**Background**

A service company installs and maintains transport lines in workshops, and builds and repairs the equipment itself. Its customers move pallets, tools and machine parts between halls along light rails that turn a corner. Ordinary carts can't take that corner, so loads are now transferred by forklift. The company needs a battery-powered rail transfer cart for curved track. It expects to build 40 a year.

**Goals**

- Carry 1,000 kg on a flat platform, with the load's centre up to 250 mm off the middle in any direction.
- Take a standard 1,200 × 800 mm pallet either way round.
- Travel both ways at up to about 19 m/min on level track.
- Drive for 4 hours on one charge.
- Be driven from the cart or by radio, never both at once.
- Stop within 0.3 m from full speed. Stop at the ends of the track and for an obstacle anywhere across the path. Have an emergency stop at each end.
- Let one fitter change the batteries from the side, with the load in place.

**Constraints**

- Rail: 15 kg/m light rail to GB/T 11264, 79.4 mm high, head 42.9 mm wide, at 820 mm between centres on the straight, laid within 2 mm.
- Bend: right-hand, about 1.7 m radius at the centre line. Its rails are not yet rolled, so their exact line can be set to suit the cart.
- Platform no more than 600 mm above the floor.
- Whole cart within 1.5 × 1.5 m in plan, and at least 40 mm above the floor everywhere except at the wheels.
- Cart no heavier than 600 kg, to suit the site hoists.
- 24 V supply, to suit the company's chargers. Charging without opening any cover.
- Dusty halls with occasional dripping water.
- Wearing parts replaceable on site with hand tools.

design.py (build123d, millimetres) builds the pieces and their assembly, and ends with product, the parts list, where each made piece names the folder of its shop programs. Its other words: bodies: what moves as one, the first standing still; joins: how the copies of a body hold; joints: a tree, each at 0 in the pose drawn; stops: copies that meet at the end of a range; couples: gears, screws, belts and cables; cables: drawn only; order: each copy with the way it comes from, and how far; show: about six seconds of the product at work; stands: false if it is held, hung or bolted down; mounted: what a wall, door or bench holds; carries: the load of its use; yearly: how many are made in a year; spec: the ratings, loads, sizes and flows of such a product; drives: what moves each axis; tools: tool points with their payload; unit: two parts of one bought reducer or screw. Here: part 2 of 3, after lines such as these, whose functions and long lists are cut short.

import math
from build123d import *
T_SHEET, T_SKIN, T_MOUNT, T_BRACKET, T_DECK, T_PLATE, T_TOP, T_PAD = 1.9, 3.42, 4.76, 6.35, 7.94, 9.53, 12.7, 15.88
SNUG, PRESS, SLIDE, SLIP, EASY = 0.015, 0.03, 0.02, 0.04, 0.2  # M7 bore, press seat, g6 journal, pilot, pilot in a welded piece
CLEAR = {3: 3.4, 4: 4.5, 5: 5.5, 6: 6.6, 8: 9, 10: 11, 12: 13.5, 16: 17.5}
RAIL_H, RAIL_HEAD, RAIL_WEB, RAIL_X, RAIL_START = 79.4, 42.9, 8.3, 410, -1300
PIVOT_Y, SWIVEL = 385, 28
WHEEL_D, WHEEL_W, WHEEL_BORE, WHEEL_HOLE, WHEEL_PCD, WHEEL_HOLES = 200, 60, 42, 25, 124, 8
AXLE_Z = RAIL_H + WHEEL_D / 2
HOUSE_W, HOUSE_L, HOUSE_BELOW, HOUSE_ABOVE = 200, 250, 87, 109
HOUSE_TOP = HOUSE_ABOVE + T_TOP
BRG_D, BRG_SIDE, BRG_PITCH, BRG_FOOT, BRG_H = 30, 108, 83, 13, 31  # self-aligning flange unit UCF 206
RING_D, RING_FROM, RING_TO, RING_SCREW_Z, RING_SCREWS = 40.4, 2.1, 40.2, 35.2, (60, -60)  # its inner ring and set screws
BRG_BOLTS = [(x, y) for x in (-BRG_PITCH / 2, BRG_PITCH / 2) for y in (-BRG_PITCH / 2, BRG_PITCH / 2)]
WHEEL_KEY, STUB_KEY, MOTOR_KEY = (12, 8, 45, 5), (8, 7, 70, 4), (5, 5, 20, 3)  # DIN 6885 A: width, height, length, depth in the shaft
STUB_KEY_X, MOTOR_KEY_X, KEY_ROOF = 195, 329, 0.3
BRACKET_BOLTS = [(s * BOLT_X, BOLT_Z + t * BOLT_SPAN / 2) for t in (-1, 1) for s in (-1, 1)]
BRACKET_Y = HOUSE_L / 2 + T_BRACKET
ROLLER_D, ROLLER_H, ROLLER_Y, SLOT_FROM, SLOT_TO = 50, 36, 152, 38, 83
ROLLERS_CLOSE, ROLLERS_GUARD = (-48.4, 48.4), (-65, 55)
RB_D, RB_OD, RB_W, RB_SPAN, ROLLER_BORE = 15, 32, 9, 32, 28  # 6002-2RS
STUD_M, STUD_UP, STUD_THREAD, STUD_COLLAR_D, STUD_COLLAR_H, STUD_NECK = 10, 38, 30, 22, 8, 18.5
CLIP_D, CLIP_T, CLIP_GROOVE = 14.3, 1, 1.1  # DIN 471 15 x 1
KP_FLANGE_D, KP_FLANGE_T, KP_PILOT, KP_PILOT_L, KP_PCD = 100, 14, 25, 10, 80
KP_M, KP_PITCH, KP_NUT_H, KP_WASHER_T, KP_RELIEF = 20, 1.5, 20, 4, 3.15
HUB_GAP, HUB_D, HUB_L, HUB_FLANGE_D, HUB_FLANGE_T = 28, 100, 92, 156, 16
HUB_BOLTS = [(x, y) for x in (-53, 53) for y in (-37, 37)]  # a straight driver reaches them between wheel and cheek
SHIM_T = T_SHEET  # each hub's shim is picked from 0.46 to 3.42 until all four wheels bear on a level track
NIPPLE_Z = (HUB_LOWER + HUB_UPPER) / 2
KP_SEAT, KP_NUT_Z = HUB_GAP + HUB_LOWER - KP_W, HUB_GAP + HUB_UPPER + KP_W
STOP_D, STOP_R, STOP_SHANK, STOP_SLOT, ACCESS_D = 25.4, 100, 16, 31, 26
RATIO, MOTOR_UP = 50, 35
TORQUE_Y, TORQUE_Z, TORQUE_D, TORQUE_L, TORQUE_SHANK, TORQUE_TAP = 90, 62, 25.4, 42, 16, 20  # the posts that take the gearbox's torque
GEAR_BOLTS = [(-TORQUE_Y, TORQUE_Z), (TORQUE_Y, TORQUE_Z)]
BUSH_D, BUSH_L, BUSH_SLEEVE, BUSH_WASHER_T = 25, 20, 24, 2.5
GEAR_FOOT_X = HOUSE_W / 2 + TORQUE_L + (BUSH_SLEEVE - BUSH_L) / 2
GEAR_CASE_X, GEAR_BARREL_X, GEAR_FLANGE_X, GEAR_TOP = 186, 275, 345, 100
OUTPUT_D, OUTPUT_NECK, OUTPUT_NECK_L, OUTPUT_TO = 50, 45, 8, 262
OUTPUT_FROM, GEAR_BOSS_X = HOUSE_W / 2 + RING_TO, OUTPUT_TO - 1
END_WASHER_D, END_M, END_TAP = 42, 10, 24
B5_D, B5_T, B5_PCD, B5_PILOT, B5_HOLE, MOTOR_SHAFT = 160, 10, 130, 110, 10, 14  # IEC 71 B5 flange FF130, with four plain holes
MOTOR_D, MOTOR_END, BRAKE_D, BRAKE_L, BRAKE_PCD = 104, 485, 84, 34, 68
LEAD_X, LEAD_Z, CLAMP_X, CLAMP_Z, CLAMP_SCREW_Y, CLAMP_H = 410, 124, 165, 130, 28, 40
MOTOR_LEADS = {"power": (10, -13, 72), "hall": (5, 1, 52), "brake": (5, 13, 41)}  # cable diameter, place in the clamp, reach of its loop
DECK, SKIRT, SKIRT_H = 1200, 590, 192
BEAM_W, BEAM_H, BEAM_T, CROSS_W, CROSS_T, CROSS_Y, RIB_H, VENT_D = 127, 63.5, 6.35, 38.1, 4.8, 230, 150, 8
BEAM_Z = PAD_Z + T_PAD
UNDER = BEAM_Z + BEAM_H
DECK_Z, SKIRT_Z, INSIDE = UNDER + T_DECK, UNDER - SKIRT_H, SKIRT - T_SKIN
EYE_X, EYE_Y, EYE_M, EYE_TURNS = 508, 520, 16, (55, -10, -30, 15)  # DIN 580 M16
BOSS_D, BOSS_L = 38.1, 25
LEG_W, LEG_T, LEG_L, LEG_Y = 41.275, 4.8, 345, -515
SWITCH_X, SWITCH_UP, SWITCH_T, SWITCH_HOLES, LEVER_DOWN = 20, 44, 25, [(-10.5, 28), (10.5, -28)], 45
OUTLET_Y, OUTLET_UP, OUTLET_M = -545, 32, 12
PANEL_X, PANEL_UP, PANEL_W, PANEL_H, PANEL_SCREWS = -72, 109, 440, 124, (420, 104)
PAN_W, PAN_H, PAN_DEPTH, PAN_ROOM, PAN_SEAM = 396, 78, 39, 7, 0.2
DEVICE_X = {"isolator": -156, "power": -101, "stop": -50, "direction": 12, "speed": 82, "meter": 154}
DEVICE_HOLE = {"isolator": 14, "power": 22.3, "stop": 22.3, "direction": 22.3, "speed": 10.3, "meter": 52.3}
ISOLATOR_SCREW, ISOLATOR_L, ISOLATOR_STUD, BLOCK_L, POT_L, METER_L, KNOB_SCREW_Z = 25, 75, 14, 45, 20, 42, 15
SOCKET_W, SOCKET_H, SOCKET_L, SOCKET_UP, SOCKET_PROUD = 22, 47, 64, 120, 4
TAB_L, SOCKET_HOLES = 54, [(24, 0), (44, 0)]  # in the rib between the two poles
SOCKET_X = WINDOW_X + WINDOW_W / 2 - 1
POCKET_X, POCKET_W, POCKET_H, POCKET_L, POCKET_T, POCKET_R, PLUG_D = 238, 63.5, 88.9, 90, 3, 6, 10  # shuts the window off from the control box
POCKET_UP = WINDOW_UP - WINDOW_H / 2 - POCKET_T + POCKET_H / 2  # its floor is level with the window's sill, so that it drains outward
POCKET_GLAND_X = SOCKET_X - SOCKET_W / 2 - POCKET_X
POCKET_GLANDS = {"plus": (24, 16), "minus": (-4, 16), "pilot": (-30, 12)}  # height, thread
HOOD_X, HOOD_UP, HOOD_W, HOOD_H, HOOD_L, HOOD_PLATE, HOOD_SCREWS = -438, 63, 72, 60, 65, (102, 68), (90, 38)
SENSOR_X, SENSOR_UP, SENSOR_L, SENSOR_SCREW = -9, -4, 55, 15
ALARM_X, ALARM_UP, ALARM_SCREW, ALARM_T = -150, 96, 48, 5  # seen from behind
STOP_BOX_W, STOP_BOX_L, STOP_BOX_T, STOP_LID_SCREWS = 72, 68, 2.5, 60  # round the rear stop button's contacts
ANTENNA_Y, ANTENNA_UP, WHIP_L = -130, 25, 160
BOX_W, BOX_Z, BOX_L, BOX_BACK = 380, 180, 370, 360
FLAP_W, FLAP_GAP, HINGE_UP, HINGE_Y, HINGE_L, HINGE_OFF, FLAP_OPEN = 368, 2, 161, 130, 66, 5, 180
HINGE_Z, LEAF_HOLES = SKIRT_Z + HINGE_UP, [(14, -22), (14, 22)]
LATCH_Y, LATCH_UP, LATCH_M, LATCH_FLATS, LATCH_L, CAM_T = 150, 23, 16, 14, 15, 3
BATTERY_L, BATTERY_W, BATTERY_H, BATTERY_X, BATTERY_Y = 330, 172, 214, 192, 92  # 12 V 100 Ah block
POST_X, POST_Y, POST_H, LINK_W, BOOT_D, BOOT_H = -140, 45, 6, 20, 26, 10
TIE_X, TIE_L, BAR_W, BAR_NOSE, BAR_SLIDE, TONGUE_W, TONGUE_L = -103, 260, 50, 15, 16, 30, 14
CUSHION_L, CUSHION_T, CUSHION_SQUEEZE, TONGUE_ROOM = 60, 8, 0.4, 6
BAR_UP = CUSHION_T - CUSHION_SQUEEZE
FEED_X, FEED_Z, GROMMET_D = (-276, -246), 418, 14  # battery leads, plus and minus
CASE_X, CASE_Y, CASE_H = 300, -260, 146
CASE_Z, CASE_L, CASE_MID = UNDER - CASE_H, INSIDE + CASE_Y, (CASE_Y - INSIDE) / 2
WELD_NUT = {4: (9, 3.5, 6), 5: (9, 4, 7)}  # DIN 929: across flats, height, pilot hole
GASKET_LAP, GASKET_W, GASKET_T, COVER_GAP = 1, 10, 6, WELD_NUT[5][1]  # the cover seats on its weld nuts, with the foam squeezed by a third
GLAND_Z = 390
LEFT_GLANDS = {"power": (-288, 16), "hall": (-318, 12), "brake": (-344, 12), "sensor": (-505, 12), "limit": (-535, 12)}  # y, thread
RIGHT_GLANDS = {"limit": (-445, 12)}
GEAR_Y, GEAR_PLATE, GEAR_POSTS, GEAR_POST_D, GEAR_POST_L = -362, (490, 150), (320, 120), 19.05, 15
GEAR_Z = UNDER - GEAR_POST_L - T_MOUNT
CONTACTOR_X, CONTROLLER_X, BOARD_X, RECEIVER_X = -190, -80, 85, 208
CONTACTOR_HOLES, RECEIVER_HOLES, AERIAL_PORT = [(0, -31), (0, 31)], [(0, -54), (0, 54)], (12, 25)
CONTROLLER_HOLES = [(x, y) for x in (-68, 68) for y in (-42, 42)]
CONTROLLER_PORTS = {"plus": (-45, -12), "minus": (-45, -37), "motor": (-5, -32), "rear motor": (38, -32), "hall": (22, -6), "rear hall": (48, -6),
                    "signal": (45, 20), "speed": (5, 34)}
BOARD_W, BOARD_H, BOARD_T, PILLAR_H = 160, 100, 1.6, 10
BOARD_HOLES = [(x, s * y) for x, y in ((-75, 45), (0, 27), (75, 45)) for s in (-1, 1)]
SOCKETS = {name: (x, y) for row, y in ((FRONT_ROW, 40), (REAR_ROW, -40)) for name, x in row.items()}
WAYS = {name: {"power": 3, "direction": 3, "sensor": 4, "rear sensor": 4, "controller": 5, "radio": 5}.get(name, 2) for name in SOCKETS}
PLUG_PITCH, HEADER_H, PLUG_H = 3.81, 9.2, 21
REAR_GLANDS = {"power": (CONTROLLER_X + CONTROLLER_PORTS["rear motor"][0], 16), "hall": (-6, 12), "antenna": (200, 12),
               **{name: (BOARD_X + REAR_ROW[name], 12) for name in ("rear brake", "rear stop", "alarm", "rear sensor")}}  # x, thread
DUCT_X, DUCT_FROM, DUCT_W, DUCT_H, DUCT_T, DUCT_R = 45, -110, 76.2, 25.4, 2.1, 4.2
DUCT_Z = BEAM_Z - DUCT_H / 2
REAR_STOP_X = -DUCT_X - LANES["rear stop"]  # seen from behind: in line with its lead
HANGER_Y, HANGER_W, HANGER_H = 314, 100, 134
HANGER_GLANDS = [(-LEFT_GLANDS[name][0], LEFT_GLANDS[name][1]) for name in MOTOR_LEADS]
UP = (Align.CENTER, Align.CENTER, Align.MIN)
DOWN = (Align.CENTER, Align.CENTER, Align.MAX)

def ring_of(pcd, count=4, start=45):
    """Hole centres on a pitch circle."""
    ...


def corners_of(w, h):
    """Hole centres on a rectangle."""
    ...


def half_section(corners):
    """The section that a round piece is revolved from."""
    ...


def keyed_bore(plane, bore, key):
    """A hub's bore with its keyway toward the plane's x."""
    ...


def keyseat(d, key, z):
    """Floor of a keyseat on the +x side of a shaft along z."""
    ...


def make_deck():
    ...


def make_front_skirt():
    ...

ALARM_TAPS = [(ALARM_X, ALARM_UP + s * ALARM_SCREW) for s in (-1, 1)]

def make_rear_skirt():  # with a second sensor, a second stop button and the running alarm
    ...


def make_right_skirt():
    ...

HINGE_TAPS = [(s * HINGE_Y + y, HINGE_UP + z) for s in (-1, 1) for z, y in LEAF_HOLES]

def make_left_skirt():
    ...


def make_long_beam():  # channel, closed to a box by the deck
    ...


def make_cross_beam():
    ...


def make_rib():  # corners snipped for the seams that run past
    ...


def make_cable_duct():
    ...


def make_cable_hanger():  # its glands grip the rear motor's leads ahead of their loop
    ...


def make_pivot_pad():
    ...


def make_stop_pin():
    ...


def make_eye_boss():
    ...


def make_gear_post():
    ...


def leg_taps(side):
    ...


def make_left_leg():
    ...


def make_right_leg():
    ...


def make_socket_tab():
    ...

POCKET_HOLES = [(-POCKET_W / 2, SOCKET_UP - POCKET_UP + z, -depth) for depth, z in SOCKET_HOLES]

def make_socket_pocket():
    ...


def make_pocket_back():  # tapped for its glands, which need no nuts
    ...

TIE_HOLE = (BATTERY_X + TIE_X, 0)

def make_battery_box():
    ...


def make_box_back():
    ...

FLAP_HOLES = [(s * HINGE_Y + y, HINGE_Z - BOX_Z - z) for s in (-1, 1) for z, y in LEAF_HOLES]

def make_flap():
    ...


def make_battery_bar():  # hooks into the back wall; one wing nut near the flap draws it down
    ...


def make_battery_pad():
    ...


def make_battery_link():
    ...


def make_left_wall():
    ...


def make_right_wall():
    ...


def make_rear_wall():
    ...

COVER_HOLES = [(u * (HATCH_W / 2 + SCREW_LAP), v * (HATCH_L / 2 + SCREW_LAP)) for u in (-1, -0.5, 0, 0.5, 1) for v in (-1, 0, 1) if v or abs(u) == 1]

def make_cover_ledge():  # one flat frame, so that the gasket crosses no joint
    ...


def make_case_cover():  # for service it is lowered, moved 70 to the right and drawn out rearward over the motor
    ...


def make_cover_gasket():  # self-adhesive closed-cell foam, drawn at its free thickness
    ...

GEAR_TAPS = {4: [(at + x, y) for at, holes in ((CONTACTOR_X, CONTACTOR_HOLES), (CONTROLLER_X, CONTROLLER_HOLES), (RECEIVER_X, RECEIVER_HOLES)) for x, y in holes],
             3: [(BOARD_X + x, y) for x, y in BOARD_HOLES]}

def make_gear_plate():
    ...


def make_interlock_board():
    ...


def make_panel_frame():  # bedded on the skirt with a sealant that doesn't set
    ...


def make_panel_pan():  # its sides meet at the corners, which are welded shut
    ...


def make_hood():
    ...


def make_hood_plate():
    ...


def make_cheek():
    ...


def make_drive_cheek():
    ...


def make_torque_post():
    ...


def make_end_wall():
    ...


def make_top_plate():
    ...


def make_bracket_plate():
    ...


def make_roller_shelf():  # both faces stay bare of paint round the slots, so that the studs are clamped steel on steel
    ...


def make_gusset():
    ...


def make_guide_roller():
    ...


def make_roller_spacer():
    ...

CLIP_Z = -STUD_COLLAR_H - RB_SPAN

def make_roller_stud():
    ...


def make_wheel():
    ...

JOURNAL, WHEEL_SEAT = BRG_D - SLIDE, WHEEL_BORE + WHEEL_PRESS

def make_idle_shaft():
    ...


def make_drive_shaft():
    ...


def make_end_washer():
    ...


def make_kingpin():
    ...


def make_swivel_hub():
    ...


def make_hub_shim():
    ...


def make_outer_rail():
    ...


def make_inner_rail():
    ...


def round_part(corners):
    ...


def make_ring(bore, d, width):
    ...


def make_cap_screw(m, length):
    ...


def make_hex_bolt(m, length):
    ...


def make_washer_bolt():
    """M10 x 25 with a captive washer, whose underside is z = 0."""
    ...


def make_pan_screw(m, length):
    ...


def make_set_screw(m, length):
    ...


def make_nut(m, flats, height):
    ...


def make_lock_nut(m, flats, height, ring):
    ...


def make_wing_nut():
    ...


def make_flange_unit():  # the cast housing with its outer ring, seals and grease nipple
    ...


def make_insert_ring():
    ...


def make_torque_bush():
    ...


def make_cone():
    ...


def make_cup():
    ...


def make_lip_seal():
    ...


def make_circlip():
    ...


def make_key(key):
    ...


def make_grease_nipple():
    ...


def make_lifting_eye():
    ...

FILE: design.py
def hinge_leaf(knuckles, way):
    """Half a butt hinge: its axis is z, and the leaf lies on the face x = HINGE_OFF."""
    with BuildPart() as part:
        with Locations((HINGE_OFF - 1, way * 13.5)):
            Box(2, 17, HINGE_L)
        for z, length in knuckles:
            with Locations((0, 0, z)):
                Cylinder(HINGE_OFF - 0.2, length)
            with Locations((HINGE_OFF - 1.5, way * 3, z)):
                Box(3, 4, length)
        with Locations([Location((0, way * y, z), (0, 90, 0)) for y, z in LEAF_HOLES]):
            Hole(CLEAR[3] / 2)
        if way > 0:
            Cylinder(2, HINGE_L)
        else:
            Hole(2.1)
    return part.part


def make_fixed_leaf():
    return hinge_leaf([(s * (HINGE_L / 2 - 11), 22) for s in (-1, 1)], 1)


def make_moving_leaf():
    return hinge_leaf([(0, HINGE_L - 44.4)], -1)


def make_latch_barrel():
    with BuildPart() as part:
        revolve(half_section([(10.2, 0.2 - LATCH_L), (LATCH_M, 0.2 - LATCH_L), (LATCH_M, 0), (24, 0), (24, 4, 1.5), (14.2, 4), (14.2, 1), (10.2, 1)]), Axis.Z)
        with GridLocations(LATCH_FLATS + 2, 0, 2, 1):
            Box(2, LATCH_M, LATCH_L, align=DOWN, mode=Mode.SUBTRACT)
    return part.part


def make_latch_spindle():
    with BuildPart() as part:
        revolve(half_section([(0, -LATCH_L), (10, -LATCH_L), (10, 1.1), (14, 1.1), (14, 4), (0, 4)]), Axis.Z)
        with Locations((0, 0, 4)):
            Box(4, 13, 8, align=UP)
        with Locations((0, 0, -LATCH_L)):
            Box(6, 6, CAM_T - 0.2, align=DOWN)
            Cylinder(2, 16, mode=Mode.SUBTRACT)
    return part.part


def make_latch_cam():
    with BuildPart() as part:
        with BuildSketch():
            with Locations((0, -9.5)):
                SlotCenterToCenter(19, 16, rotation=90)
            Rectangle(6.05, 6.05, mode=Mode.SUBTRACT)
        extrude(amount=CAM_T)
    return part.part


# ================================================================ bought: drive, drawn along z with +x upward and +y toward the front
def output_section(play=0):
    """The gearbox's hollow output without its bore; with play, its room in the case."""
    neck, body, start, end = OUTPUT_NECK + 2 * play, OUTPUT_D + 2 * play, OUTPUT_FROM + OUTPUT_NECK_L - play, OUTPUT_TO - OUTPUT_NECK_L + play
    return half_section([(0, OUTPUT_FROM), (neck, OUTPUT_FROM), (neck, start), (body, start), (body, end), (neck, end), (neck, OUTPUT_TO), (0, OUTPUT_TO)])


def make_gear_case():  # hangs on the wheel's shaft; two lugs with rubber bushes take its torque
    foot = GEAR_FOOT_X
    with BuildPart() as part:
        with BuildSketch(Plane.XY.offset(foot)):
            with Locations((TORQUE_Z, 0)):
                SlotCenterToCenter(2 * TORQUE_Y, BUSH_D + 13, rotation=90)
            with Locations([(z, y) for y, z in GEAR_BOLTS]):
                Circle(BUSH_D / 2, mode=Mode.SUBTRACT)
        extrude(amount=BUSH_L)
        with BuildSketch(Plane.XY.offset(foot)):
            Circle(42)
            with Locations((GEAR_TOP / 2, 0)):
                RectangleRounded(GEAR_TOP, 132, 28)
        extrude(amount=GEAR_CASE_X - foot)
        with Locations((MOTOR_UP, 0, GEAR_CASE_X)):
            Cylinder(42, GEAR_FLANGE_X - GEAR_CASE_X, align=UP)
        with Locations((0, 0, foot)):
            Cylinder(31, GEAR_BOSS_X - foot, align=UP)
        for back, length, size in ((100, 100, 98), (80, 6, 105), (64, 6, 105), (48, 6, 105), (30, 30, 107)):  # barrel, three ribs, input cover
            with BuildSketch(Plane.XY.offset(GEAR_BARREL_X - back)):
                with Locations((MOTOR_UP, 0)):
                    RectangleRounded(size, size, 30)
            extrude(amount=length)
        with Locations((MOTOR_UP, 0, GEAR_FLANGE_X)):
            Cylinder(B5_D / 2, B5_T, align=DOWN)
            Cylinder(B5_PILOT / 2, 4, align=DOWN, mode=Mode.SUBTRACT)
            Cylinder(15.1, 46, align=DOWN, mode=Mode.SUBTRACT)
            Cylinder(10.2, GEAR_FLANGE_X - GEAR_CASE_X, align=DOWN, mode=Mode.SUBTRACT)
            with Locations(ring_of(B5_PCD)):
                Cylinder(CLEAR[8] / 2, B5_T, align=DOWN, mode=Mode.SUBTRACT)
        revolve(output_section(0.1), Axis.Z, mode=Mode.SUBTRACT)
        for width, end in ((END_WASHER_D + 4, GEAR_BARREL_X), (22, GEAR_FLANGE_X - B5_T)):  # barrel and bell are open from below for the end washer and its screw
            with BuildSketch(Plane.XY.offset(GEAR_BOSS_X)):
                with Locations((-width / 2, 0)):
                    SlotCenterToCenter(width, width)
            extrude(amount=end - GEAR_BOSS_X, mode=Mode.SUBTRACT)
        with Locations((0, 0, GEAR_FLANGE_X)):
            Cylinder(7, B5_T, align=DOWN, mode=Mode.SUBTRACT)  # the driver's way to that screw, before the motor goes on
        with Locations([Location((GEAR_TOP, s * CLAMP_SCREW_Y, CLAMP_X), (0, 90, 0)) for s in (-1, 1)]):
            Cylinder(2.5, 14, align=DOWN, mode=Mode.SUBTRACT)
    return part.part


def make_gear_output():
    with BuildPart() as part:
        revolve(output_section(), Axis.Z)
        revolve(half_section([(0, OUTPUT_FROM), (BRG_D + 1, OUTPUT_FROM), (BRG_D - 1, OUTPUT_FROM + 1), (0, OUTPUT_FROM + 1)]), Axis.Z, mode=Mode.SUBTRACT)  # lead-in
        extrude(keyed_bore(Plane.XY, BRG_D, STUB_KEY), OUTPUT_TO, mode=Mode.SUBTRACT)
    return part.part


def make_gear_input():
    mouth = GEAR_FLANGE_X - 4.5
    with BuildPart() as part:
        revolve(half_section([(0, GEAR_CASE_X + 0.1), (19.6, GEAR_CASE_X + 0.1), (19.6, GEAR_FLANGE_X - 45.9), (30, GEAR_FLANGE_X - 45.9), (30, mouth), (0, mouth)]), Axis.Z)
        extrude(keyed_bore(Plane.XY.offset(mouth), MOTOR_SHAFT, MOTOR_KEY), -28, mode=Mode.SUBTRACT)
    return part.part


def make_motor_stator():
    face = GEAR_FLANGE_X
    with BuildPart() as part:
        revolve(half_section([(17.2, face - 3.5), (B5_PILOT - SLIP, face - 3.5, 0.6), (B5_PILOT - SLIP, face), (B5_D, face), (B5_D, face + B5_T, 1), (MOTOR_D - 8, face + B5_T),
                              (MOTOR_D - 8, MOTOR_END, 2), (17.2, MOTOR_END), (17.2, MOTOR_END - 20), (57, MOTOR_END - 20), (57, face + 25), (17.2, face + 25)]), Axis.Z)
        with Locations((0, 0, face + B5_T)), PolarLocations(MOTOR_D / 2 - 3, 24):
            Box(6, 3, MOTOR_END - face - B5_T - 8, align=UP)  # cooling fins
        with Locations((MOTOR_D / 2 - 12, 0, LEAD_X)):
            Box(LEAD_Z - MOTOR_UP - MOTOR_D / 2 + 15, 36, 55, align=(Align.MIN, Align.CENTER, Align.MIN))  # terminal box
        with Locations((0, 0, face)), Locations(ring_of(B5_PCD)):
            Cylinder(B5_HOLE / 2, B5_T, align=UP, mode=Mode.SUBTRACT)
        with Locations((0, 0, MOTOR_END)), Locations(ring_of(BRAKE_PCD, 3, 60)):
            Cylinder(2.5, 10, align=DOWN, mode=Mode.SUBTRACT)
    return part.part


def make_motor_rotor():
    face = GEAR_FLANGE_X
    with BuildPart() as part:
        revolve(half_section([(0, face - 30), (MOTOR_SHAFT - SLIP, face - 30, 0.6), (MOTOR_SHAFT - SLIP, face - 4), (17, face - 4), (17, face + 25.2), (56, face + 25.2),
                              (56, MOTOR_END - 20.2), (17, MOTOR_END - 20.2), (17, MOTOR_END + 2), (0, MOTOR_END + 2)]), Axis.Z)
        with Locations((0, 0, MOTOR_END + 2)):
            Box(12, 12, 12, align=UP)  # drives the brake's disc
        extrude(keyseat(MOTOR_SHAFT, MOTOR_KEY, MOTOR_KEY_X), 5, mode=Mode.SUBTRACT)
    return part.part


def make_brake_body():
    with BuildPart() as part:
        revolve(half_section([(20, 0), (BRAKE_D, 0), (BRAKE_D, BRAKE_L, 2), (20, BRAKE_L), (20, 10.1), (58, 10.1), (58, 2.9), (20, 2.9)]), Axis.Z)
        with Locations(Rot(0, 0, 140) * Pos(BRAKE_D / 2 + 4, 0, 8)):
            Box(14, 14, 14)  # hand release
        with Locations(ring_of(BRAKE_PCD, 3, 60)):
            Hole(CLEAR[5] / 2)
    return part.part


def make_brake_disc():
    with BuildPart() as part:
        with BuildSketch(Plane.XY.offset(3)):
            Circle(28.8)
            Rectangle(12.05, 12.05, mode=Mode.SUBTRACT)
        extrude(amount=7)
    return part.part


def make_cable_clamp():
    with BuildPart() as part:
        Box(16, 2 * CLAMP_SCREW_Y + 14, CLAMP_H, align=UP)
        with GridLocations(0, 2 * CLAMP_SCREW_Y, 1, 2):
            Hole(CLEAR[5] / 2)
        for d, y, _ in MOTOR_LEADS.values():
            with Locations(Location((0, y, CLAMP_Z - GEAR_TOP), (0, 90, 0))):
                Hole(d / 2 + 0.1)
    return part.part


# ================================================================ bought: electrics
def make_battery():
    with BuildPart() as part:
        with BuildSketch():
            RectangleRounded(BATTERY_L, BATTERY_W, 8)
        extrude(amount=BATTERY_H)
        with Locations([(POST_X, s * POST_Y, BATTERY_H + POST_H) for s in (-1, 1)]):
            Cylinder(10, POST_H, align=DOWN)
            Cylinder(4, 14, align=DOWN, mode=Mode.SUBTRACT)
    return part.part


def make_cable_lug():
    with BuildPart() as part:
        with BuildSketch():
            with Locations((6, 0)):
                SlotCenterToCenter(12, 16)
            Circle(4.2, mode=Mode.SUBTRACT)
        extrude(amount=T_SHEET)
        with Locations(Location((25, 0, 5), (0, 90, 0))):
            Cylinder(4.5, 20)
    return part.part


def make_post_fuse():
    with BuildPart() as part:
        with BuildSketch():
            with Locations((12, 0)):
                SlotCenterToCenter(24, 20)
            Circle(4.2, mode=Mode.SUBTRACT)
        extrude(amount=T_SHEET)
        with Locations((34, 0)):
            Box(36, 24, 24, align=UP)
    return part.part


def post_cover(posts, tail=0):
    """A rubber cap that reaches down to the battery's lid and grips the bolt heads; a tail covers a lug's tongue."""
    length = posts[-1][1] - posts[0][1]
    with BuildPart() as part:
        with BuildSketch(Plane.XY.offset(-POST_H)):
            RectangleRounded(BOOT_D, BOOT_D + length, BOOT_D / 2 - 1)
            if tail:
                Rectangle(tail, BOOT_D, align=(Align.MIN, Align.CENTER))
        extrude(amount=POST_H + BOOT_H)
        with BuildSketch(Plane.XY.offset(-POST_H)):
            RectangleRounded(LINK_W + 1, LINK_W + 1 + length, LINK_W / 2)
            if tail:
                Rectangle(tail, LINK_W + 1, align=(Align.MIN, Align.CENTER))
        extrude(amount=POST_H + T_SHEET, mode=Mode.SUBTRACT)
        with BuildSketch(Plane.XY.offset(T_SHEET)):
            with Locations(posts):
                RegularPolygon(12.8 / 2, 6, major_radius=False)
        extrude(amount=5.5, mode=Mode.SUBTRACT)
    return part.part


def make_post_boot():
    return post_cover([(0, 0)], 15)


def make_link_cover():
    return post_cover([(0, s * (BATTERY_Y - POST_Y)) for s in (-1, 1)])


def make_control_fuse():  # sits on the isolator's output stud, so that no length of the thin lead is unfused
    with BuildPart() as part:
        with BuildSketch():
            with Locations((0, 6)):
                SlotCenterToCenter(12, 18, rotation=90)
            Circle(5.2, mode=Mode.SUBTRACT)
        extrude(amount=T_SHEET)
        with Locations((0, 28)):
            Box(20, 24, 14, align=UP)
    return part.part


def make_alarm():
    with BuildPart() as part:
        with BuildSketch():
            Circle(36)
            SlotCenterToCenter(2 * ALARM_SCREW, 18, rotation=90)
            with GridLocations(0, 2 * ALARM_SCREW, 1, 2):
                Circle(CLEAR[4] / 2, mode=Mode.SUBTRACT)
        extrude(amount=ALARM_T)
        revolve(half_section([(0, ALARM_T), (68, ALARM_T), (62, 42, 9), (0, 42)]), Axis.Z)
    return part.part


def make_gland(m, bore):
    flats, dome, length = {12: (15, 16.7, 22), 16: (19, 21.2, 25)}[m]
    with BuildPart() as part:
        revolve(half_section([(bore, -8), (m, -8), (m, 5.5), (dome, 5.5), (dome, length, 3), (bore, length)]), Axis.Z)
        with BuildSketch():
            RegularPolygon(flats / 2, 6, major_radius=False)
            Circle(bore / 2, mode=Mode.SUBTRACT)
        extrude(amount=3.5)
    return part.part


def make_grommet():
    return round_part([(7.5, -2), (16, -2, 1), (16, 0), (GROMMET_D, 0), (GROMMET_D, T_SKIN), (18, T_SKIN), (18, T_SKIN + 2, 1), (7.5, T_SKIN + 2)])


def make_blind_grommet():
    return round_part([(0, -POCKET_T - 2), (PLUG_D + 2, -POCKET_T - 2, 1), (PLUG_D + 2, -POCKET_T), (PLUG_D, -POCKET_T), (PLUG_D, 0), (PLUG_D + 5, 0), (PLUG_D + 5, 2, 1), (0, 2)])


def make_stop_box():  # the button's collar clamps its floor to the skirt
    with BuildPart() as part:
        with BuildSketch():
            RectangleRounded(STOP_BOX_W, STOP_BOX_W, 6)
        extrude(amount=STOP_BOX_L)
        with BuildSketch(Plane.XY.offset(STOP_BOX_T)):
            Rectangle(STOP_BOX_W - 2 * STOP_BOX_T, STOP_BOX_W - 2 * STOP_BOX_T)
            with GridLocations(STOP_BOX_W, STOP_BOX_W, 2, 2):
                RectangleRounded(22, 22, 5, mode=Mode.SUBTRACT)  # corner posts
        extrude(amount=STOP_BOX_L, mode=Mode.SUBTRACT)
        Hole(DEVICE_HOLE["stop"] / 2)
        with Locations((0, 0, STOP_BOX_L)), GridLocations(STOP_LID_SCREWS, STOP_LID_SCREWS, 2, 2):
            Hole(4 / 2, 12)
    return part.part


def make_stop_lid():
    with BuildPart() as part:
        with BuildSketch():
            RectangleRounded(STOP_BOX_W, STOP_BOX_W, 6)
        extrude(amount=STOP_BOX_T)
        Hole(12.3 / 2)
        with GridLocations(STOP_LID_SCREWS, STOP_LID_SCREWS, 2, 2):
            Hole(CLEAR[4] / 2)
    return part.part


def make_antenna():  # an elbow on the skirt, with the whip hanging below the skirt's edge
    with BuildPart() as part:
        revolve(half_section([(0, -12), (8, -12), (8, 0), (14, 0), (14, 28, 2), (0, 28)]), Axis.Z)
        with Locations(Location((0, 0, 20), (90, 0, 0))):
            Cone(5, 3.5, WHIP_L, align=UP)
    return part.part


def make_isolator():
    with BuildPart() as part:
        with Locations((0, 0, -T_SHEET)):
            Box(56, 66, ISOLATOR_L, align=DOWN)
            with GridLocations(0, 2 * ISOLATOR_SCREW, 1, 2):
                Cylinder(2, 10, align=DOWN, mode=Mode.SUBTRACT)
        revolve(half_section([(0, -T_SHEET), (12, -T_SHEET), (12, 30), (8, 30), (8, 42), (0, 42)]), Axis.Z)
        with Locations([(s * ISOLATOR_STUD, 0, -T_SHEET - ISOLATOR_L) for s in (-1, 1)]):
            Cylinder(5, 16, align=DOWN)
    return part.part


def mushroom(d, base, top, bore, depth):
    """Section of a mushroom head."""
    with BuildSketch(Plane.XZ) as sketch:
        with BuildLine():
            Polyline((0, top), (0, base + depth), (bore / 2, base + depth), (bore / 2, base), (0.24 * d, base), (0.26 * d, top - 16), (d / 2, top - 13), (d / 2, top - 7))
            ThreePointArc((d / 2, top - 7), (d / 4, top - 1.6), (0, top))
        make_face()
    return sketch.sketch


def make_isolator_knob():
    with BuildPart() as part:
        revolve(mushroom(56, 30, 56, 8, 14), Axis.Z)
    return part.part


def make_stop_button():
    with BuildPart() as part:
        revolve(half_section([(0, -14), (22, -14), (22, 0), (29, 0), (29, 12, 1), (18, 12), (18, 24), (0, 24)]), Axis.Z)
        revolve(mushroom(40, 20, 46, 8, 2), Axis.Z)
    return part.part


def make_selector():
    with BuildPart() as part:
        revolve(half_section([(0, -14), (22, -14), (22, 0), (30, 0), (30, 12, 1.5), (24, 12), (23, 18), (0, 18)]), Axis.Z)
        with BuildSketch(Plane.XY.offset(18)):
            SlotOverall(23, 8, rotation=90)
        extrude(amount=13)
        with Locations((0, 4, 31)):
            Box(2.5, 12, 0.6, align=DOWN, mode=Mode.SUBTRACT)  # index line
    return part.part


def make_contact_block():
    with BuildPart() as part:
        Box(30, 42, BLOCK_L, align=DOWN)
        Cylinder(11, 14, align=DOWN, mode=Mode.SUBTRACT)
    return part.part


def make_potentiometer():
    return round_part([(0, -T_SHEET - POT_L), (28, -T_SHEET - POT_L, 1), (28, -T_SHEET), (10, -T_SHEET), (10, 7), (6, 7), (6, 20), (0, 20)])


def make_speed_knob():
    with BuildPart() as part:
        revolve(half_section([(20, 1), (38, 1), (36, 6), (28, 8), (26, 25, 1.5), (0, 25), (0, 20), (6 + SLIP, 20), (6 + SLIP, 8), (20, 8)]), Axis.Z)
        with Locations((0, -17, 6)):
            Box(3, 10, 12, align=UP)  # pointer
        with Locations(Location((0, 0, KNOB_SCREW_Z), (0, 90, 0))):
            Cylinder(2, 15, align=UP, mode=Mode.SUBTRACT)
    return part.part


def make_meter():
    return round_part([(0, -METER_L), (52, -METER_L, 2), (52, 0), (58, 0), (58, 7, 2), (46, 7), (45, 5), (0, 5)])


def make_charging_socket():
    with BuildPart() as part:
        nose = -T_SKIN - SOCKET_PROUD
        with Locations((nose, 0)):
            Box(SOCKET_L, SOCKET_H, SOCKET_W, align=(Align.MIN, Align.CENTER, Align.MAX))
        with BuildSketch(Plane.YZ.offset(nose)):
            with Locations((0, -SOCKET_W / 2)), GridLocations(SOCKET_H / 2, 0, 2, 1):
                RectangleRounded(18, 16, 3)
        extrude(amount=22, mode=Mode.SUBTRACT)
        with Locations((nose + 6, 0, -SOCKET_W / 2)), GridLocations(0, SOCKET_H / 2, 1, 2):
            Box(17, 11, 3, align=(Align.MIN, Align.CENTER, Align.CENTER))  # contacts
        with Locations(SOCKET_HOLES):
            Hole(CLEAR[4] / 2)
    return part.part


def make_sensor():
    with BuildPart() as part:
        with BuildSketch():
            RectangleRounded(22, 44, 2)
        extrude(amount=SENSOR_L - 2)
        with Locations((0, 16, SENSOR_L - 2)):
            Hole(8 / 2, 1)  # the sunk lens above the window
        with GridLocations(0, 2 * SENSOR_SCREW, 1, 2):
            Cylinder(1.5, 8, align=UP, mode=Mode.SUBTRACT)
    return part.part


def make_sensor_window():
    with BuildPart() as part:
        with BuildSketch(Plane.XY.offset(SENSOR_L - 2)):
            with Locations((0, -5)):
                RectangleRounded(18, 30, 2)
        extrude(amount=2)
    return part.part


def make_limit_switch():
    """Hangs head down, with the lever's shaft toward +x."""
    with BuildPart() as part:
        with BuildSketch(Plane.XZ):
            RectangleRounded(28, 64, 3)
            with Locations((0, -LEVER_DOWN + 2)):
                RectangleRounded(24, 28, 3)
            with Locations(SWITCH_HOLES):
                Circle(CLEAR[4] / 2, mode=Mode.SUBTRACT)
        extrude(amount=SWITCH_T / 2, both=True)
        for s in (-1, 1):
            with BuildSketch(Plane.XZ.offset(s * SWITCH_T / 2)):
                RectangleRounded(18, 42, 2)  # the cover's sunk field
            extrude(amount=-s * 0.8, mode=Mode.SUBTRACT)
        with Locations((0, 0, 31)):
            Cylinder(7, 10, align=UP)  # cable entry
        with Locations(Location((0, 0, -LEVER_DOWN), (0, 90, 0))):
            Cylinder(7, 22, align=UP)
            Cylinder(3.55, 22, align=UP, mode=Mode.SUBTRACT)
    return part.part


def make_switch_lever():
    with BuildPart() as part:
        with Locations(Rot(0, 90, 0)):
            Cylinder(3.5, 23, align=UP)
        with BuildSketch(Plane.YZ.offset(22.2)):
            Circle(8)
        extrude(amount=9)
        with BuildSketch(Plane.YZ.offset(25)):
            SlotCenterToCenter(72, 10, rotation=90)
        extrude(amount=3)
        with BuildSketch(Plane.YZ.offset(28)):
            with Locations((0, -36)):
                Circle(9)  # roller
        extrude(amount=8)
    return part.part


def make_controller():
    with BuildPart() as part:
        Box(150, 100, 5.5, align=UP)
        Box(120, 100, 48, align=UP)
        for name, (x, y) in CONTROLLER_PORTS.items():
            with Locations((x, y, 48)):
                if name in ("plus", "minus"):
                    Cylinder(5, 22, align=UP)
                else:
                    Box(*((34, 16) if "motor" in name else (20, 10)), 10, align=UP)
        with Locations(CONTROLLER_HOLES):
            Hole(CLEAR[4] / 2)
    return part.part


def make_contactor():
    with BuildPart() as part:
        Box(40, 76, 3, align=UP)
        Box(40, 46, 56, align=UP)
        with Locations((0, 0, 56)), GridLocations(0, 24, 1, 2):
            Cylinder(5, 14, align=UP)
        with Locations((24, 0, 22)):
            Box(8, 14, 14, align=UP)  # coil plug
        with Locations(CONTACTOR_HOLES):
            Hole(CLEAR[4] / 2)
    return part.part


def make_receiver():
    with BuildPart() as part:
        Box(70, 120, 3, align=UP)
        Box(70, 94, 30, align=UP)
        with Locations((-15, 0, 30)):
            Box(12, 28, 8, align=UP)
        with Locations((*AERIAL_PORT, 30)):
            Cylinder(4, 8, align=UP)
        with Locations(RECEIVER_HOLES):
            Hole(CLEAR[4] / 2)
    return part.part


def make_terminal(ways):
    """Header and keyed plug."""
    with BuildPart() as part:
        Box(ways * PLUG_PITCH + 1.4, 7.3, HEADER_H, align=UP)
        with Locations((0, -1.9, HEADER_H)):
            Box(ways * PLUG_PITCH + 0.8, 11.1, PLUG_H - HEADER_H, align=UP)
        with Locations((0, 0, PLUG_H)), GridLocations(PLUG_PITCH, 0, ways, 1):
            Box(2.6, 2.8, 1, align=DOWN, mode=Mode.SUBTRACT)
        with Locations(Location((0, -7.45, PLUG_H - 5), (90, 0, 0))), GridLocations(PLUG_PITCH, 0, ways, 1):
            Cylinder(1.4, 2, align=DOWN, mode=Mode.SUBTRACT)
    return part.part


def make_pillar():
    with BuildPart() as part:
        with BuildSketch():
            RegularPolygon(2.75, 6, major_radius=False)
        extrude(amount=PILLAR_H)
        Cylinder(1.5, 5, align=DOWN)
        with Locations((0, 0, PILLAR_H)):
            Cylinder(1.5, 7, align=DOWN, mode=Mode.SUBTRACT)
    return part.part


# ================================================================ places
def facing(origin, x_dir, z_dir):
    return Plane(origin, x_dir, z_dir).location


X, Y, Z, BACK_X, BACK_Y, BACK_Z = (1, 0, 0), (0, 1, 0), (0, 0, 1), (-1, 0, 0), (0, -1, 0), (0, 0, -1)
FLIP, HALF_TURN = Rot(180, 0, 0), Rot(0, 0, 180)
UNIT_NAMES = ["front left", "rear left", "front right", "rear right"]
CORNERS = [(-1, -1), (-1, 1), (1, -1), (1, 1)]
CENTRES = [Pos(sx * RAIL_X, sy * PIVOT_Y, AXLE_Z) for sx, sy in CORNERS]
UNITS = [centre * Rot(0, 0, 180 * (sy > 0)) for centre, (_, sy) in zip(CENTRES, CORNERS)]
AXLES = [centre * facing((0, 0, 0), Z, X) for centre in CENTRES]
DRIVEN = AXLES[:2]  # both left wheels: the load on one rail stays the same however frame or track twist
CHEEKS = [centre * turn * facing((HOUSE_W / 2 - T_PLATE, 0, 0), Y, X) for centre in CENTRES for turn in (Location(), HALF_TURN)]
FLANGES = [axle * turn * Pos(0, 0, HOUSE_W / 2) for axle in AXLES for turn in (Location(), FLIP)]
SET_SCREWS = [flange * Rot(0, 0, a) * facing((JOURNAL / 2 + 6, 0, RING_SCREW_Z), Y, X) for flange in FLANGES for a in RING_SCREWS]
TORQUE_POSTS = [axle * Pos(z, y, HOUSE_W / 2) for axle in DRIVEN for y, z in GEAR_BOLTS]
ENDS = [unit * turn for unit in UNITS for turn in (Location(), HALF_TURN)]
PAIRS = [pair for sx, _ in CORNERS for pair in (ROLLERS_CLOSE, ROLLERS_GUARD if sx < 0 else ROLLERS_CLOSE)]
STUDS = [Pos(x, 0) * Pos((end * Pos(0, ROLLER_Y, -HOUSE_BELOW)).position) for end, pair in zip(ENDS, PAIRS) for x in pair]
ROLLER_BEARINGS = [stud * Pos(0, 0, -STUD_COLLAR_H - depth) for stud in STUDS for depth in (RB_W, RB_SPAN)]
KINGPINS = [unit * Pos(0, 0, HOUSE_TOP) for unit in UNITS]
HUBS = [kingpin * Pos(0, 0, HUB_GAP) for kingpin in KINGPINS]

PADS = [hub * Pos(0, 0, HUB_L + SHIM_T) for hub in HUBS]
TAPERS = [kingpin * place for kingpin in KINGPINS for place in (Pos(0, 0, KP_SEAT), Pos(0, 0, KP_NUT_Z) * FLIP)]
MOTORS = [axle * Pos(MOTOR_UP, 0) for axle in DRIVEN]
CLAMPS = [centre * Pos(CLAMP_X, 0, GEAR_TOP) * turn for centre, turn in zip(CENTRES, (Location(), HALF_TURN))]
FRONT = facing((0, -SKIRT, SKIRT_Z), X, BACK_Y)
REAR = HALF_TURN * FRONT
PANEL = FRONT * Pos(PANEL_X, PANEL_UP)
DEVICE = {name: PANEL * Pos(x, 0, T_SHEET - PAN_DEPTH) for name, x in DEVICE_X.items()}
TAP = DEVICE["isolator"] * Pos(ISOLATOR_STUD, 0, -T_SHEET - ISOLATOR_L) * FLIP
HOODS = [face * Pos(HOOD_X, HOOD_UP) for face in (FRONT, REAR)]
SENSORS = [hood * Pos(SENSOR_X, SENSOR_UP, T_SKIN) for hood in HOODS]
REAR_STOP, ALARM = REAR * Pos(REAR_STOP_X, PANEL_UP), REAR * Pos(ALARM_X, ALARM_UP)
STOP_BOX = REAR_STOP * Pos(0, 0, -T_SKIN) * FLIP
STOP_LID = STOP_BOX * Pos(0, 0, STOP_BOX_L)
SOCKET = facing((SOCKET_X, -INSIDE, SKIRT_Z + SOCKET_UP), Y, X)
POCKET = FRONT * Pos(POCKET_X, POCKET_UP, -T_SKIN)
POCKET_BACK = POCKET * Pos(0, 0, -POCKET_L - T_DECK)
POCKET_PORTS = {name: POCKET_BACK * Pos(POCKET_GLAND_X, z) * FLIP for name, (z, _) in POCKET_GLANDS.items()}
SWITCHES = [Location((s * (SKIRT + SWITCH_X), LEG_Y - SWITCH_T / 2, UNDER - LEG_L + SWITCH_UP), (0, 0, 180 * (s < 0))) for s in (-1, 1)]
HINGES = [facing((-SKIRT - HINGE_OFF, s * HINGE_Y, HINGE_Z), X, BACK_Y) for s in (-1, 1)]
LATCH = facing((-SKIRT, LATCH_Y, BOX_Z + LATCH_UP), BACK_Y, BACK_X)
BOX = Pos(-INSIDE, 0, BOX_Z)
BATTERY_TOP = BOX * Pos(BATTERY_X, 0, T_SKIN + BATTERY_H)
BAR = BATTERY_TOP * Pos(0, 0, BAR_UP)
POSTS = [BATTERY_TOP * Pos(POST_X, s * BATTERY_Y + t * POST_Y, POST_H) for s in (-1, 1) for t in (-1, 1)]
LEDGE = Pos(0, CASE_MID - T_SKIN / 2, CASE_Z)
COVER = LEDGE * Pos(0, 0, -COVER_GAP - T_SHEET)
FLAP = facing((-SKIRT, 0, BOX_Z), Y, X)
GEAR = Pos(0, GEAR_Y, GEAR_Z) * FLIP
BOARD = GEAR * Pos(BOARD_X, 0, PILLAR_H)
TERMINALS = {ways: [BOARD * Pos(*SOCKETS[name], BOARD_T) for name in SOCKETS if WAYS[name] == ways] for ways in (2, 3, 4, 5)}
WALL_GLANDS = [(facing((s * CASE_X, y, GLAND_Z), Y, (s, 0, 0)), m) for s, glands in ((-1, LEFT_GLANDS), (1, RIGHT_GLANDS)) for y, m in glands.values()]
WALL_GLANDS += [(facing((s * INSIDE, OUTLET_Y, SKIRT_Z + OUTLET_UP), Y, (-s, 0, 0)), OUTLET_M) for s in (-1, 1)]
WALL_GLANDS += [(facing((x, CASE_Y, GLAND_Z), X, Y), m) for x, m in REAR_GLANDS.values()]
WALL_GLANDS += [(facing((-CASE_X, y, GLAND_Z), Y, BACK_X), m) for y, m in HANGER_GLANDS]
GLANDS = {size: [place for place, m in WALL_GLANDS if m == size] for size in (12, 16)}
FEED_GLANDS = [facing((x, CASE_Y, FEED_Z), X, Y) for x in FEED_X]
ANTENNA = facing((SKIRT, ANTENNA_Y, SKIRT_Z + ANTENNA_UP), Y, X)
GROMMETS = [facing((x, -BOX_W / 2, FEED_Z), X, Y) for x in FEED_X]


def key_place(d, key, z):
    return facing((d / 2 - key[3], 0, z), Z, X)


def spread(piece, places):
    return [place * piece for place in places]


def on(places, points, z=0):
    """Each of the points, at height z, in each of the places."""
    return [place * Pos(x, y, z) for place in places for x, y in points]


if __name__ == "__main__":
    m3_short, m3_long, m4_screw = make_pan_screw(3, 6), make_pan_screw(3, 8), make_pan_screw(4, 10)
    washer_bolt, m8_washer = make_washer_bolt(), make_ring(8.4, 16, 1.6)
    assembly = Compound(children=[
        Pos(-RAIL_X, 0, 0) * make_outer_rail(),  # Outer rail-1
        Pos(RAIL_X, 0, 0) * make_inner_rail(),  # Inner rail-1

        Pos(0, 0, UNDER) * make_deck(),  # Deck-1
        FRONT * Pos(0, 0, -T_SKIN) * make_front_skirt(),  # Front skirt-1
        REAR * Pos(0, 0, -T_SKIN) * make_rear_skirt(),  # Rear skirt-1
        facing((-SKIRT, 0, SKIRT_Z), Y, X) * make_left_skirt(),  # Left skirt-1
        facing((INSIDE, 0, SKIRT_Z), Y, X) * make_right_skirt(),  # Right skirt-1
        *spread(make_long_beam(), [Pos(s * RAIL_X, 0, BEAM_Z) for s in (-1, 1)]),  # Long beam
        *spread(make_cross_beam(), [facing((0, y, BEAM_Z + BEAM_H / 2), Z, way) for y, way in ((-CROSS_Y, Y), (-CROSS_W / 2, Y), (CROSS_Y, BACK_Y))]),  # Cross beam
        *spread(make_rib(), [facing((sx * (RAIL_X + BEAM_W / 2), sy * CROSS_Y + sx * T_SKIN / 2, UNDER), (sx, 0, 0), (0, -sx, 0)) for sx, sy in CORNERS]),  # Rib
        *spread(make_pivot_pad(), PADS),  # Pivot pad
        *spread(make_stop_pin(), on(PADS, [(0, STOP_R)])),  # Stop pin
        *spread(make_eye_boss(), [Pos(sx * EYE_X, sy * EYE_Y, UNDER - BOSS_L) for sx, sy in CORNERS]),  # Eye boss
        *spread(make_lifting_eye(), [Location((sx * EYE_X, sy * EYE_Y, DECK_Z), (0, 0, a)) for (sx, sy), a in zip(CORNERS, EYE_TURNS)]),  # Lifting eye
        Pos(-SKIRT, LEG_Y, UNDER - LEG_L) * make_left_leg(),  # Left leg-1
        Pos(SKIRT, LEG_Y, UNDER - LEG_L) * make_right_leg(),  # Right leg-1
        SOCKET * make_socket_tab(),  # Socket tab-1
        POCKET * make_socket_pocket(),  # Socket pocket-1
        POCKET_BACK * make_pocket_back(),  # Pocket back-1
        facing((DUCT_X, DUCT_FROM, DUCT_Z), X, Y) * make_cable_duct(),  # Cable duct-1
        facing((-CASE_X, HANGER_Y, UNDER), Y, X) * make_cable_hanger(),  # Cable hanger-1

        BOX * make_battery_box(),  # Battery box-1
        BOX * facing((BOX_BACK, 0, T_SKIN), Y, X) * make_box_back(),  # Box back-1
        FLAP * make_flap(),  # Flap-1
        *spread(make_fixed_leaf(), HINGES),  # Fixed leaf
        *spread(make_moving_leaf(), HINGES),  # Moving leaf
        *spread(m3_short, [facing((-SKIRT - 2, y, SKIRT_Z + z), Y, BACK_X) for y, z in HINGE_TAPS]),  # Hinge screw
        *spread(m3_long, [place * FLIP for place in on([FLAP], FLAP_HOLES, -2)]),  # Flap screw
        *spread(make_lock_nut(3, 5.5, 2.4, 1.6), on([FLAP], FLAP_HOLES, T_SHEET)),  # Flap nut
        LATCH * make_latch_barrel(),  # Latch barrel-1
        LATCH * make_latch_spindle(),  # Latch spindle-1
        LATCH * Pos(0, 0, -T_SHEET - 4) * make_nut(LATCH_M, 20, 4),  # Latch nut-1
        LATCH * Pos(0, 0, -LATCH_L - CAM_T) * make_latch_cam(),  # Latch cam-1
        LATCH * Pos(0, 0, -LATCH_L - CAM_T) * FLIP * make_pan_screw(4, 8),  # Cam screw-1
        *spread(make_battery(), [BOX * Pos(BATTERY_X, s * BATTERY_Y, T_SKIN) for s in (-1, 1)]),  # Battery
        BAR * make_battery_bar(),  # Battery bar-1
        BAR * Pos(0, 0, -CUSHION_T) * make_battery_pad(),  # Battery pad-1
        BOX * Pos(*TIE_HOLE) * FLIP * make_hex_bolt(8, TIE_L),  # Tie bolt-1
        BAR * Pos(TIE_X, 0, T_PLATE) * m8_washer,  # Tie washer-1
        BAR * Pos(TIE_X, 0, T_PLATE + 1.6) * make_wing_nut(),  # Wing nut-1
        BATTERY_TOP * Location((POST_X, 0, POST_H), (0, 0, 90)) * make_battery_link(),  # Battery link-1
        POSTS[0] * make_post_fuse(),  # Main fuse-1
        POSTS[3] * make_cable_lug(),  # Cable lug-1
        *spread(make_hex_bolt(8, 12), on(POSTS, [(0, 0)], T_SHEET)),  # Post bolt
        *spread(make_post_boot(), POSTS[::3]),  # Post boot
        BATTERY_TOP * Pos(POST_X, 0, POST_H) * make_link_cover(),  # Link cover-1

        facing((-CASE_X, CASE_MID, CASE_Z), Y, X) * make_left_wall(),  # Left wall-1
        facing((CASE_X, CASE_MID, CASE_Z), BACK_Y, BACK_X) * make_right_wall(),  # Right wall-1
        facing((0, CASE_Y, CASE_Z), X, BACK_Y) * make_rear_wall(),  # Rear wall-1
        LEDGE * make_cover_ledge(),  # Cover ledge-1
        *spread(make_nut(5, *WELD_NUT[5][:2]), on([LEDGE], COVER_HOLES, -COVER_GAP)),  # Cover nut
        COVER * make_case_cover(),  # Case cover-1
        COVER * Pos(0, 0, T_SHEET) * make_cover_gasket(),  # Cover gasket-1
        *spread(make_cap_screw(5, 10), [place * FLIP for place in on([COVER], COVER_HOLES)]),  # Cover screw
        *spread(make_gear_post(), on([GEAR], corners_of(*GEAR_POSTS), -T_MOUNT - GEAR_POST_L)),  # Gear post
        GEAR * Pos(0, 0, -T_MOUNT) * make_gear_plate(),  # Gear plate-1
        *spread(make_cap_screw(6, 12), on([GEAR], corners_of(*GEAR_POSTS))),  # Plate screw
        GEAR * Pos(CONTACTOR_X, 0) * make_contactor(),  # Contactor-1
        GEAR * Pos(CONTROLLER_X, 0) * make_controller(),  # Motor controller-1
        GEAR * Pos(RECEIVER_X, 0) * make_receiver(),  # Radio receiver-1
        *spread(make_cap_screw(4, 8), on([GEAR * Pos(CONTACTOR_X, 0)], CONTACTOR_HOLES, 3) + on([GEAR * Pos(RECEIVER_X, 0)], RECEIVER_HOLES, 3)),  # Gear screw
        *spread(make_cap_screw(4, 10), on([GEAR * Pos(CONTROLLER_X, 0)], CONTROLLER_HOLES, 5.5)),  # Controller screw
        *spread(make_pillar(), on([GEAR], GEAR_TAPS[3])),  # Board pillar
        BOARD * make_interlock_board(),  # Interlock board-1
        *spread(make_terminal(2), TERMINALS[2]),  # Terminal 2P
        *spread(make_terminal(3), TERMINALS[3]),  # Terminal 3P
        *spread(make_terminal(4), TERMINALS[4]),  # Terminal 4P
        *spread(make_terminal(5), TERMINALS[5]),  # Terminal 5P
        *spread(m3_short, on([BOARD], BOARD_HOLES, BOARD_T)),  # Board screw
        *spread(make_gland(12, 5.2), GLANDS[12] + [STOP_LID * Pos(0, 0, STOP_BOX_T), POCKET_PORTS["pilot"]]),  # Small gland
        *spread(make_nut(12, 17, 4), on(GLANDS[12], [(0, 0)], -T_SKIN - 4) + [STOP_LID * Pos(0, 0, -4)]),  # Small gland nut
        *spread(make_gland(16, 10.2), GLANDS[16]),  # Large gland
        *spread(make_gland(16, 7.2), FEED_GLANDS + [POCKET_PORTS["plus"], POCKET_PORTS["minus"]]),  # Supply gland
        *spread(make_nut(16, 22, 4), on(GLANDS[16] + FEED_GLANDS, [(0, 0)], -T_SKIN - 4)),  # Large gland nut
        *spread(make_grommet(), GROMMETS),  # Grommet
        ANTENNA * make_antenna(),  # Antenna-1
        ANTENNA * Pos(0, 0, -T_SKIN - 4) * make_nut(8, 13, 4),  # Antenna nut-1
        SOCKET * make_charging_socket(),  # Charging socket-1
        *spread(make_cap_screw(4, 30), [place * FLIP for place in on([SOCKET], SOCKET_HOLES, -SOCKET_W)]),  # Socket screw
        *spread(make_blind_grommet(), [POCKET * Location(at, (0, -90, 0)) for at in POCKET_HOLES]),  # Blind grommet

        PANEL * make_panel_frame(),  # Panel frame-1
        PANEL * Pos(0, 0, -PAN_DEPTH) * make_panel_pan(),  # Panel pan-1
        *spread(m4_screw, on([PANEL], corners_of(*PANEL_SCREWS), T_SHEET)),  # Panel screw
        *spread(make_nut(4, *WELD_NUT[4][:2]), on([PANEL], corners_of(*PANEL_SCREWS), -T_SKIN - WELD_NUT[4][1])),  # Panel nut
        DEVICE["isolator"] * make_isolator(),  # Isolator-1
        DEVICE["isolator"] * make_isolator_knob(),  # Isolator knob-1
        *spread(m4_screw, on([DEVICE["isolator"]], [(0, -ISOLATOR_SCREW), (0, ISOLATOR_SCREW)])),  # Isolator screw
        TAP * make_control_fuse(),  # Control fuse-1
        *spread(make_nut(10, 16, 5), [TAP * Pos(-2 * ISOLATOR_STUD, 0), TAP * Pos(0, 0, T_SHEET)]),  # Isolator nut
        *spread(make_stop_button(), [DEVICE["stop"], REAR_STOP]),  # Emergency stop
        DEVICE["power"] * Rot(0, 0, -45) * make_selector(),  # Power selector-1
        DEVICE["direction"] * make_selector(),  # Direction selector-1
        *spread(make_contact_block(), [DEVICE[name] * Pos(0, 0, -T_SHEET) for name in ("power", "stop", "direction")] + [REAR_STOP * Pos(0, 0, -T_SKIN - STOP_BOX_T)]),  # Contact block
        STOP_BOX * make_stop_box(),  # Stop box-1
        STOP_LID * make_stop_lid(),  # Stop lid-1
        *spread(m4_screw, on([STOP_LID], corners_of(STOP_LID_SCREWS, STOP_LID_SCREWS), STOP_BOX_T)),  # Lid screw
        DEVICE["speed"] * make_potentiometer(),  # Speed potentiometer-1
        DEVICE["speed"] * make_nut(10, 14, 3),  # Potentiometer nut-1
        DEVICE["speed"] * make_speed_knob(),  # Speed knob-1
        DEVICE["speed"] * facing((11, 0, KNOB_SCREW_Z), Y, X) * make_set_screw(4, 8),  # Knob screw-1
        DEVICE["meter"] * make_meter(),  # Battery meter-1
        DEVICE["meter"] * Pos(0, 0, -T_SHEET - 8) * make_ring(52, 62, 8),  # Meter ring-1
        *spread(make_hood_plate(), HOODS),  # Hood plate
        *spread(make_hood(), [hood * facing((0, HOOD_H / 2, T_SKIN + HOOD_L / 2), X, BACK_Y) for hood in HOODS]),  # Hood
        *spread(m3_long, on(HOODS, corners_of(*HOOD_SCREWS), T_SKIN)),  # Hood screw
        *spread(make_sensor(), SENSORS),  # Obstacle sensor
        *spread(make_sensor_window(), SENSORS),  # Sensor window
        *spread(make_pan_screw(3, 10), [sensor * Pos(0, s * SENSOR_SCREW, -T_SKIN) * FLIP for sensor in SENSORS for s in (-1, 1)]),  # Sensor screw
        ALARM * make_alarm(),  # Running alarm-1
        *spread(m4_screw, on([REAR], ALARM_TAPS, ALARM_T)),  # Alarm screw
        *spread(make_limit_switch(), SWITCHES),  # Limit switch
        *spread(make_switch_lever(), on(SWITCHES, [(0, 0)], -LEVER_DOWN)),  # Switch lever
        *spread(make_cap_screw(4, 30), [facing((s * SKIRT + x, LEG_Y - SWITCH_T, UNDER - LEG_L + z), X, BACK_Y) for s in (-1, 1) for x, _, z in leg_taps(s)]),  # Switch screw

        *spread(make_drive_cheek(), [CHEEKS[0], CHEEKS[2]]),  # Drive cheek
        *spread(make_cheek(), [CHEEKS[1], *CHEEKS[3:]]),  # Cheek
        *spread(make_torque_post(), TORQUE_POSTS),  # Torque post
        *spread(make_end_wall(), [end * facing((0, HOUSE_L / 2, 0), X, BACK_Y) for end in ENDS]),  # End wall
        *spread(make_top_plate(), on(UNITS, [(0, 0)], HOUSE_ABOVE)),  # Top plate
        *spread(make_bracket_plate(), [end * facing((0, BRACKET_Y, 0), X, BACK_Y) for end in ENDS]),  # Bracket plate
        *spread(make_roller_shelf(), on(ENDS, [(0, BRACKET_Y)], -HOUSE_BELOW)),  # Roller shelf
        *spread(make_gusset(), [end * facing((x, BRACKET_Y, T_PLATE - HOUSE_BELOW), Y, X) for end in ENDS for x in (-HOUSE_W / 2, HOUSE_W / 2 - T_BRACKET)]),  # Gusset
        *spread(washer_bolt, [end * facing((x, BRACKET_Y, z), X, Y) for end in ENDS for x, z in BRACKET_BOLTS]),  # Bracket bolt
        *spread(make_roller_stud(), STUDS),  # Roller stud
        *spread(make_guide_roller(), on(STUDS, [(0, 0)], -STUD_COLLAR_H)),  # Guide roller
        *spread(make_ring(RB_D, 20.4, RB_W), ROLLER_BEARINGS),  # Roller bearing inner
        *spread(make_ring(21, RB_OD, RB_W), ROLLER_BEARINGS),  # Roller bearing outer
        *spread(make_roller_spacer(), on(STUDS, [(0, 0)], CLIP_Z + RB_W)),  # Roller spacer
        *spread(make_circlip(), on(STUDS, [(0, 0)], CLIP_Z - CLIP_T)),  # Circlip
        *spread(make_ring(10.5, 22, 2), on(STUDS, [(0, 0)], T_PLATE)),  # Stud washer
        *spread(make_lock_nut(STUD_M, 16, 8.4, 3), on(STUDS, [(0, 0)], T_PLATE + 2)),  # Stud nut

        *spread(make_wheel(), AXLES),  # Wheel
        *spread(make_drive_shaft(), DRIVEN),  # Drive shaft
        *spread(make_idle_shaft(), AXLES[2:]),  # Idle shaft
        *spread(make_key(WHEEL_KEY), [axle * key_place(WHEEL_BORE, WHEEL_KEY, 0) for axle in AXLES]),  # Wheel key
        *spread(make_insert_ring(), FLANGES),  # Wheel bearing inner
        *spread(make_flange_unit(), FLANGES),  # Wheel bearing outer
        *spread(make_set_screw(6, 6), SET_SCREWS),  # Bearing set screw
        *spread(washer_bolt, on(FLANGES, BRG_BOLTS, BRG_FOOT)),  # Bearing bolt

        *spread(make_kingpin(), KINGPINS),  # Kingpin
        *spread(make_cap_screw(10, 25), on(KINGPINS, ring_of(KP_PCD, start=0), KP_FLANGE_T)),  # Kingpin screw
        *spread(make_swivel_hub(), HUBS),  # Swivel hub
        *spread(make_cone(), TAPERS),  # Swivel bearing cone
        *spread(make_cup(), TAPERS),  # Swivel bearing cup
        *spread(make_lip_seal(), HUBS),  # Lip seal
        *spread(make_ring(KP_M + 1, 60, KP_WASHER_T), on(KINGPINS, [(0, 0)], KP_NUT_Z)),  # Kingpin washer
        *spread(make_lock_nut(KP_M, 30, KP_NUT_H - 6, 6), on(KINGPINS, [(0, 0)], KP_NUT_Z + KP_WASHER_T)),  # Kingpin nut
        *spread(make_hub_shim(), on(HUBS, [(0, 0)], HUB_L)),  # Hub shim
        *spread(make_grease_nipple(), [hub * facing((0, -HUB_D / 2, NIPPLE_Z), X, BACK_Y) for hub in HUBS]),  # Grease nipple
        *spread(make_cap_screw(12, 30), [place * FLIP for place in on(HUBS, HUB_BOLTS, HUB_L - HUB_FLANGE_T)]),  # Hub screw

        *spread(make_gear_case(), DRIVEN),  # Gear case
        *spread(make_gear_output(), DRIVEN),  # Gear output
        *spread(make_gear_input(), MOTORS),  # Gear input
        *spread(make_key(STUB_KEY), [axle * key_place(BRG_D, STUB_KEY, STUB_KEY_X) for axle in DRIVEN]),  # Stub key
        *spread(make_torque_bush(), on(TORQUE_POSTS, [(0, 0)], TORQUE_L)),  # Torque bush
        *spread(make_ring(10.5, 30, BUSH_WASHER_T), on(TORQUE_POSTS, [(0, 0)], TORQUE_L + BUSH_SLEEVE)),  # Bush washer
        *spread(make_hex_bolt(10, 40), on(TORQUE_POSTS, [(0, 0)], TORQUE_L + BUSH_SLEEVE + BUSH_WASHER_T)),  # Gearbox bolt
        *spread(make_end_washer(), on(DRIVEN, [(0, 0)], OUTPUT_TO)),  # End washer
        *spread(make_cap_screw(END_M, 30), on(DRIVEN, [(0, 0)], OUTPUT_TO + T_PLATE)),  # End screw
        *spread(make_motor_stator(), MOTORS),  # Motor stator
        *spread(make_motor_rotor(), MOTORS),  # Motor rotor
        *spread(make_key(MOTOR_KEY), [motor * key_place(MOTOR_SHAFT, MOTOR_KEY, MOTOR_KEY_X) for motor in MOTORS]),  # Motor key
        *spread(make_hex_bolt(8, 35), [place * FLIP for place in on(MOTORS, ring_of(B5_PCD), GEAR_FLANGE_X - B5_T)]),  # Motor bolt
        *spread(m8_washer, on(MOTORS, ring_of(B5_PCD), GEAR_FLANGE_X + B5_T)),  # Motor washer
        *spread(make_lock_nut(8, 13, 6.8, 2.4), on(MOTORS, ring_of(B5_PCD), GEAR_FLANGE_X + B5_T + 1.6)),  # Motor nut
        *spread(make_brake_body(), on(MOTORS, [(0, 0)], MOTOR_END)),  # Brake body
        *spread(make_brake_disc(), on(MOTORS, [(0, 0)], MOTOR_END)),  # Brake disc
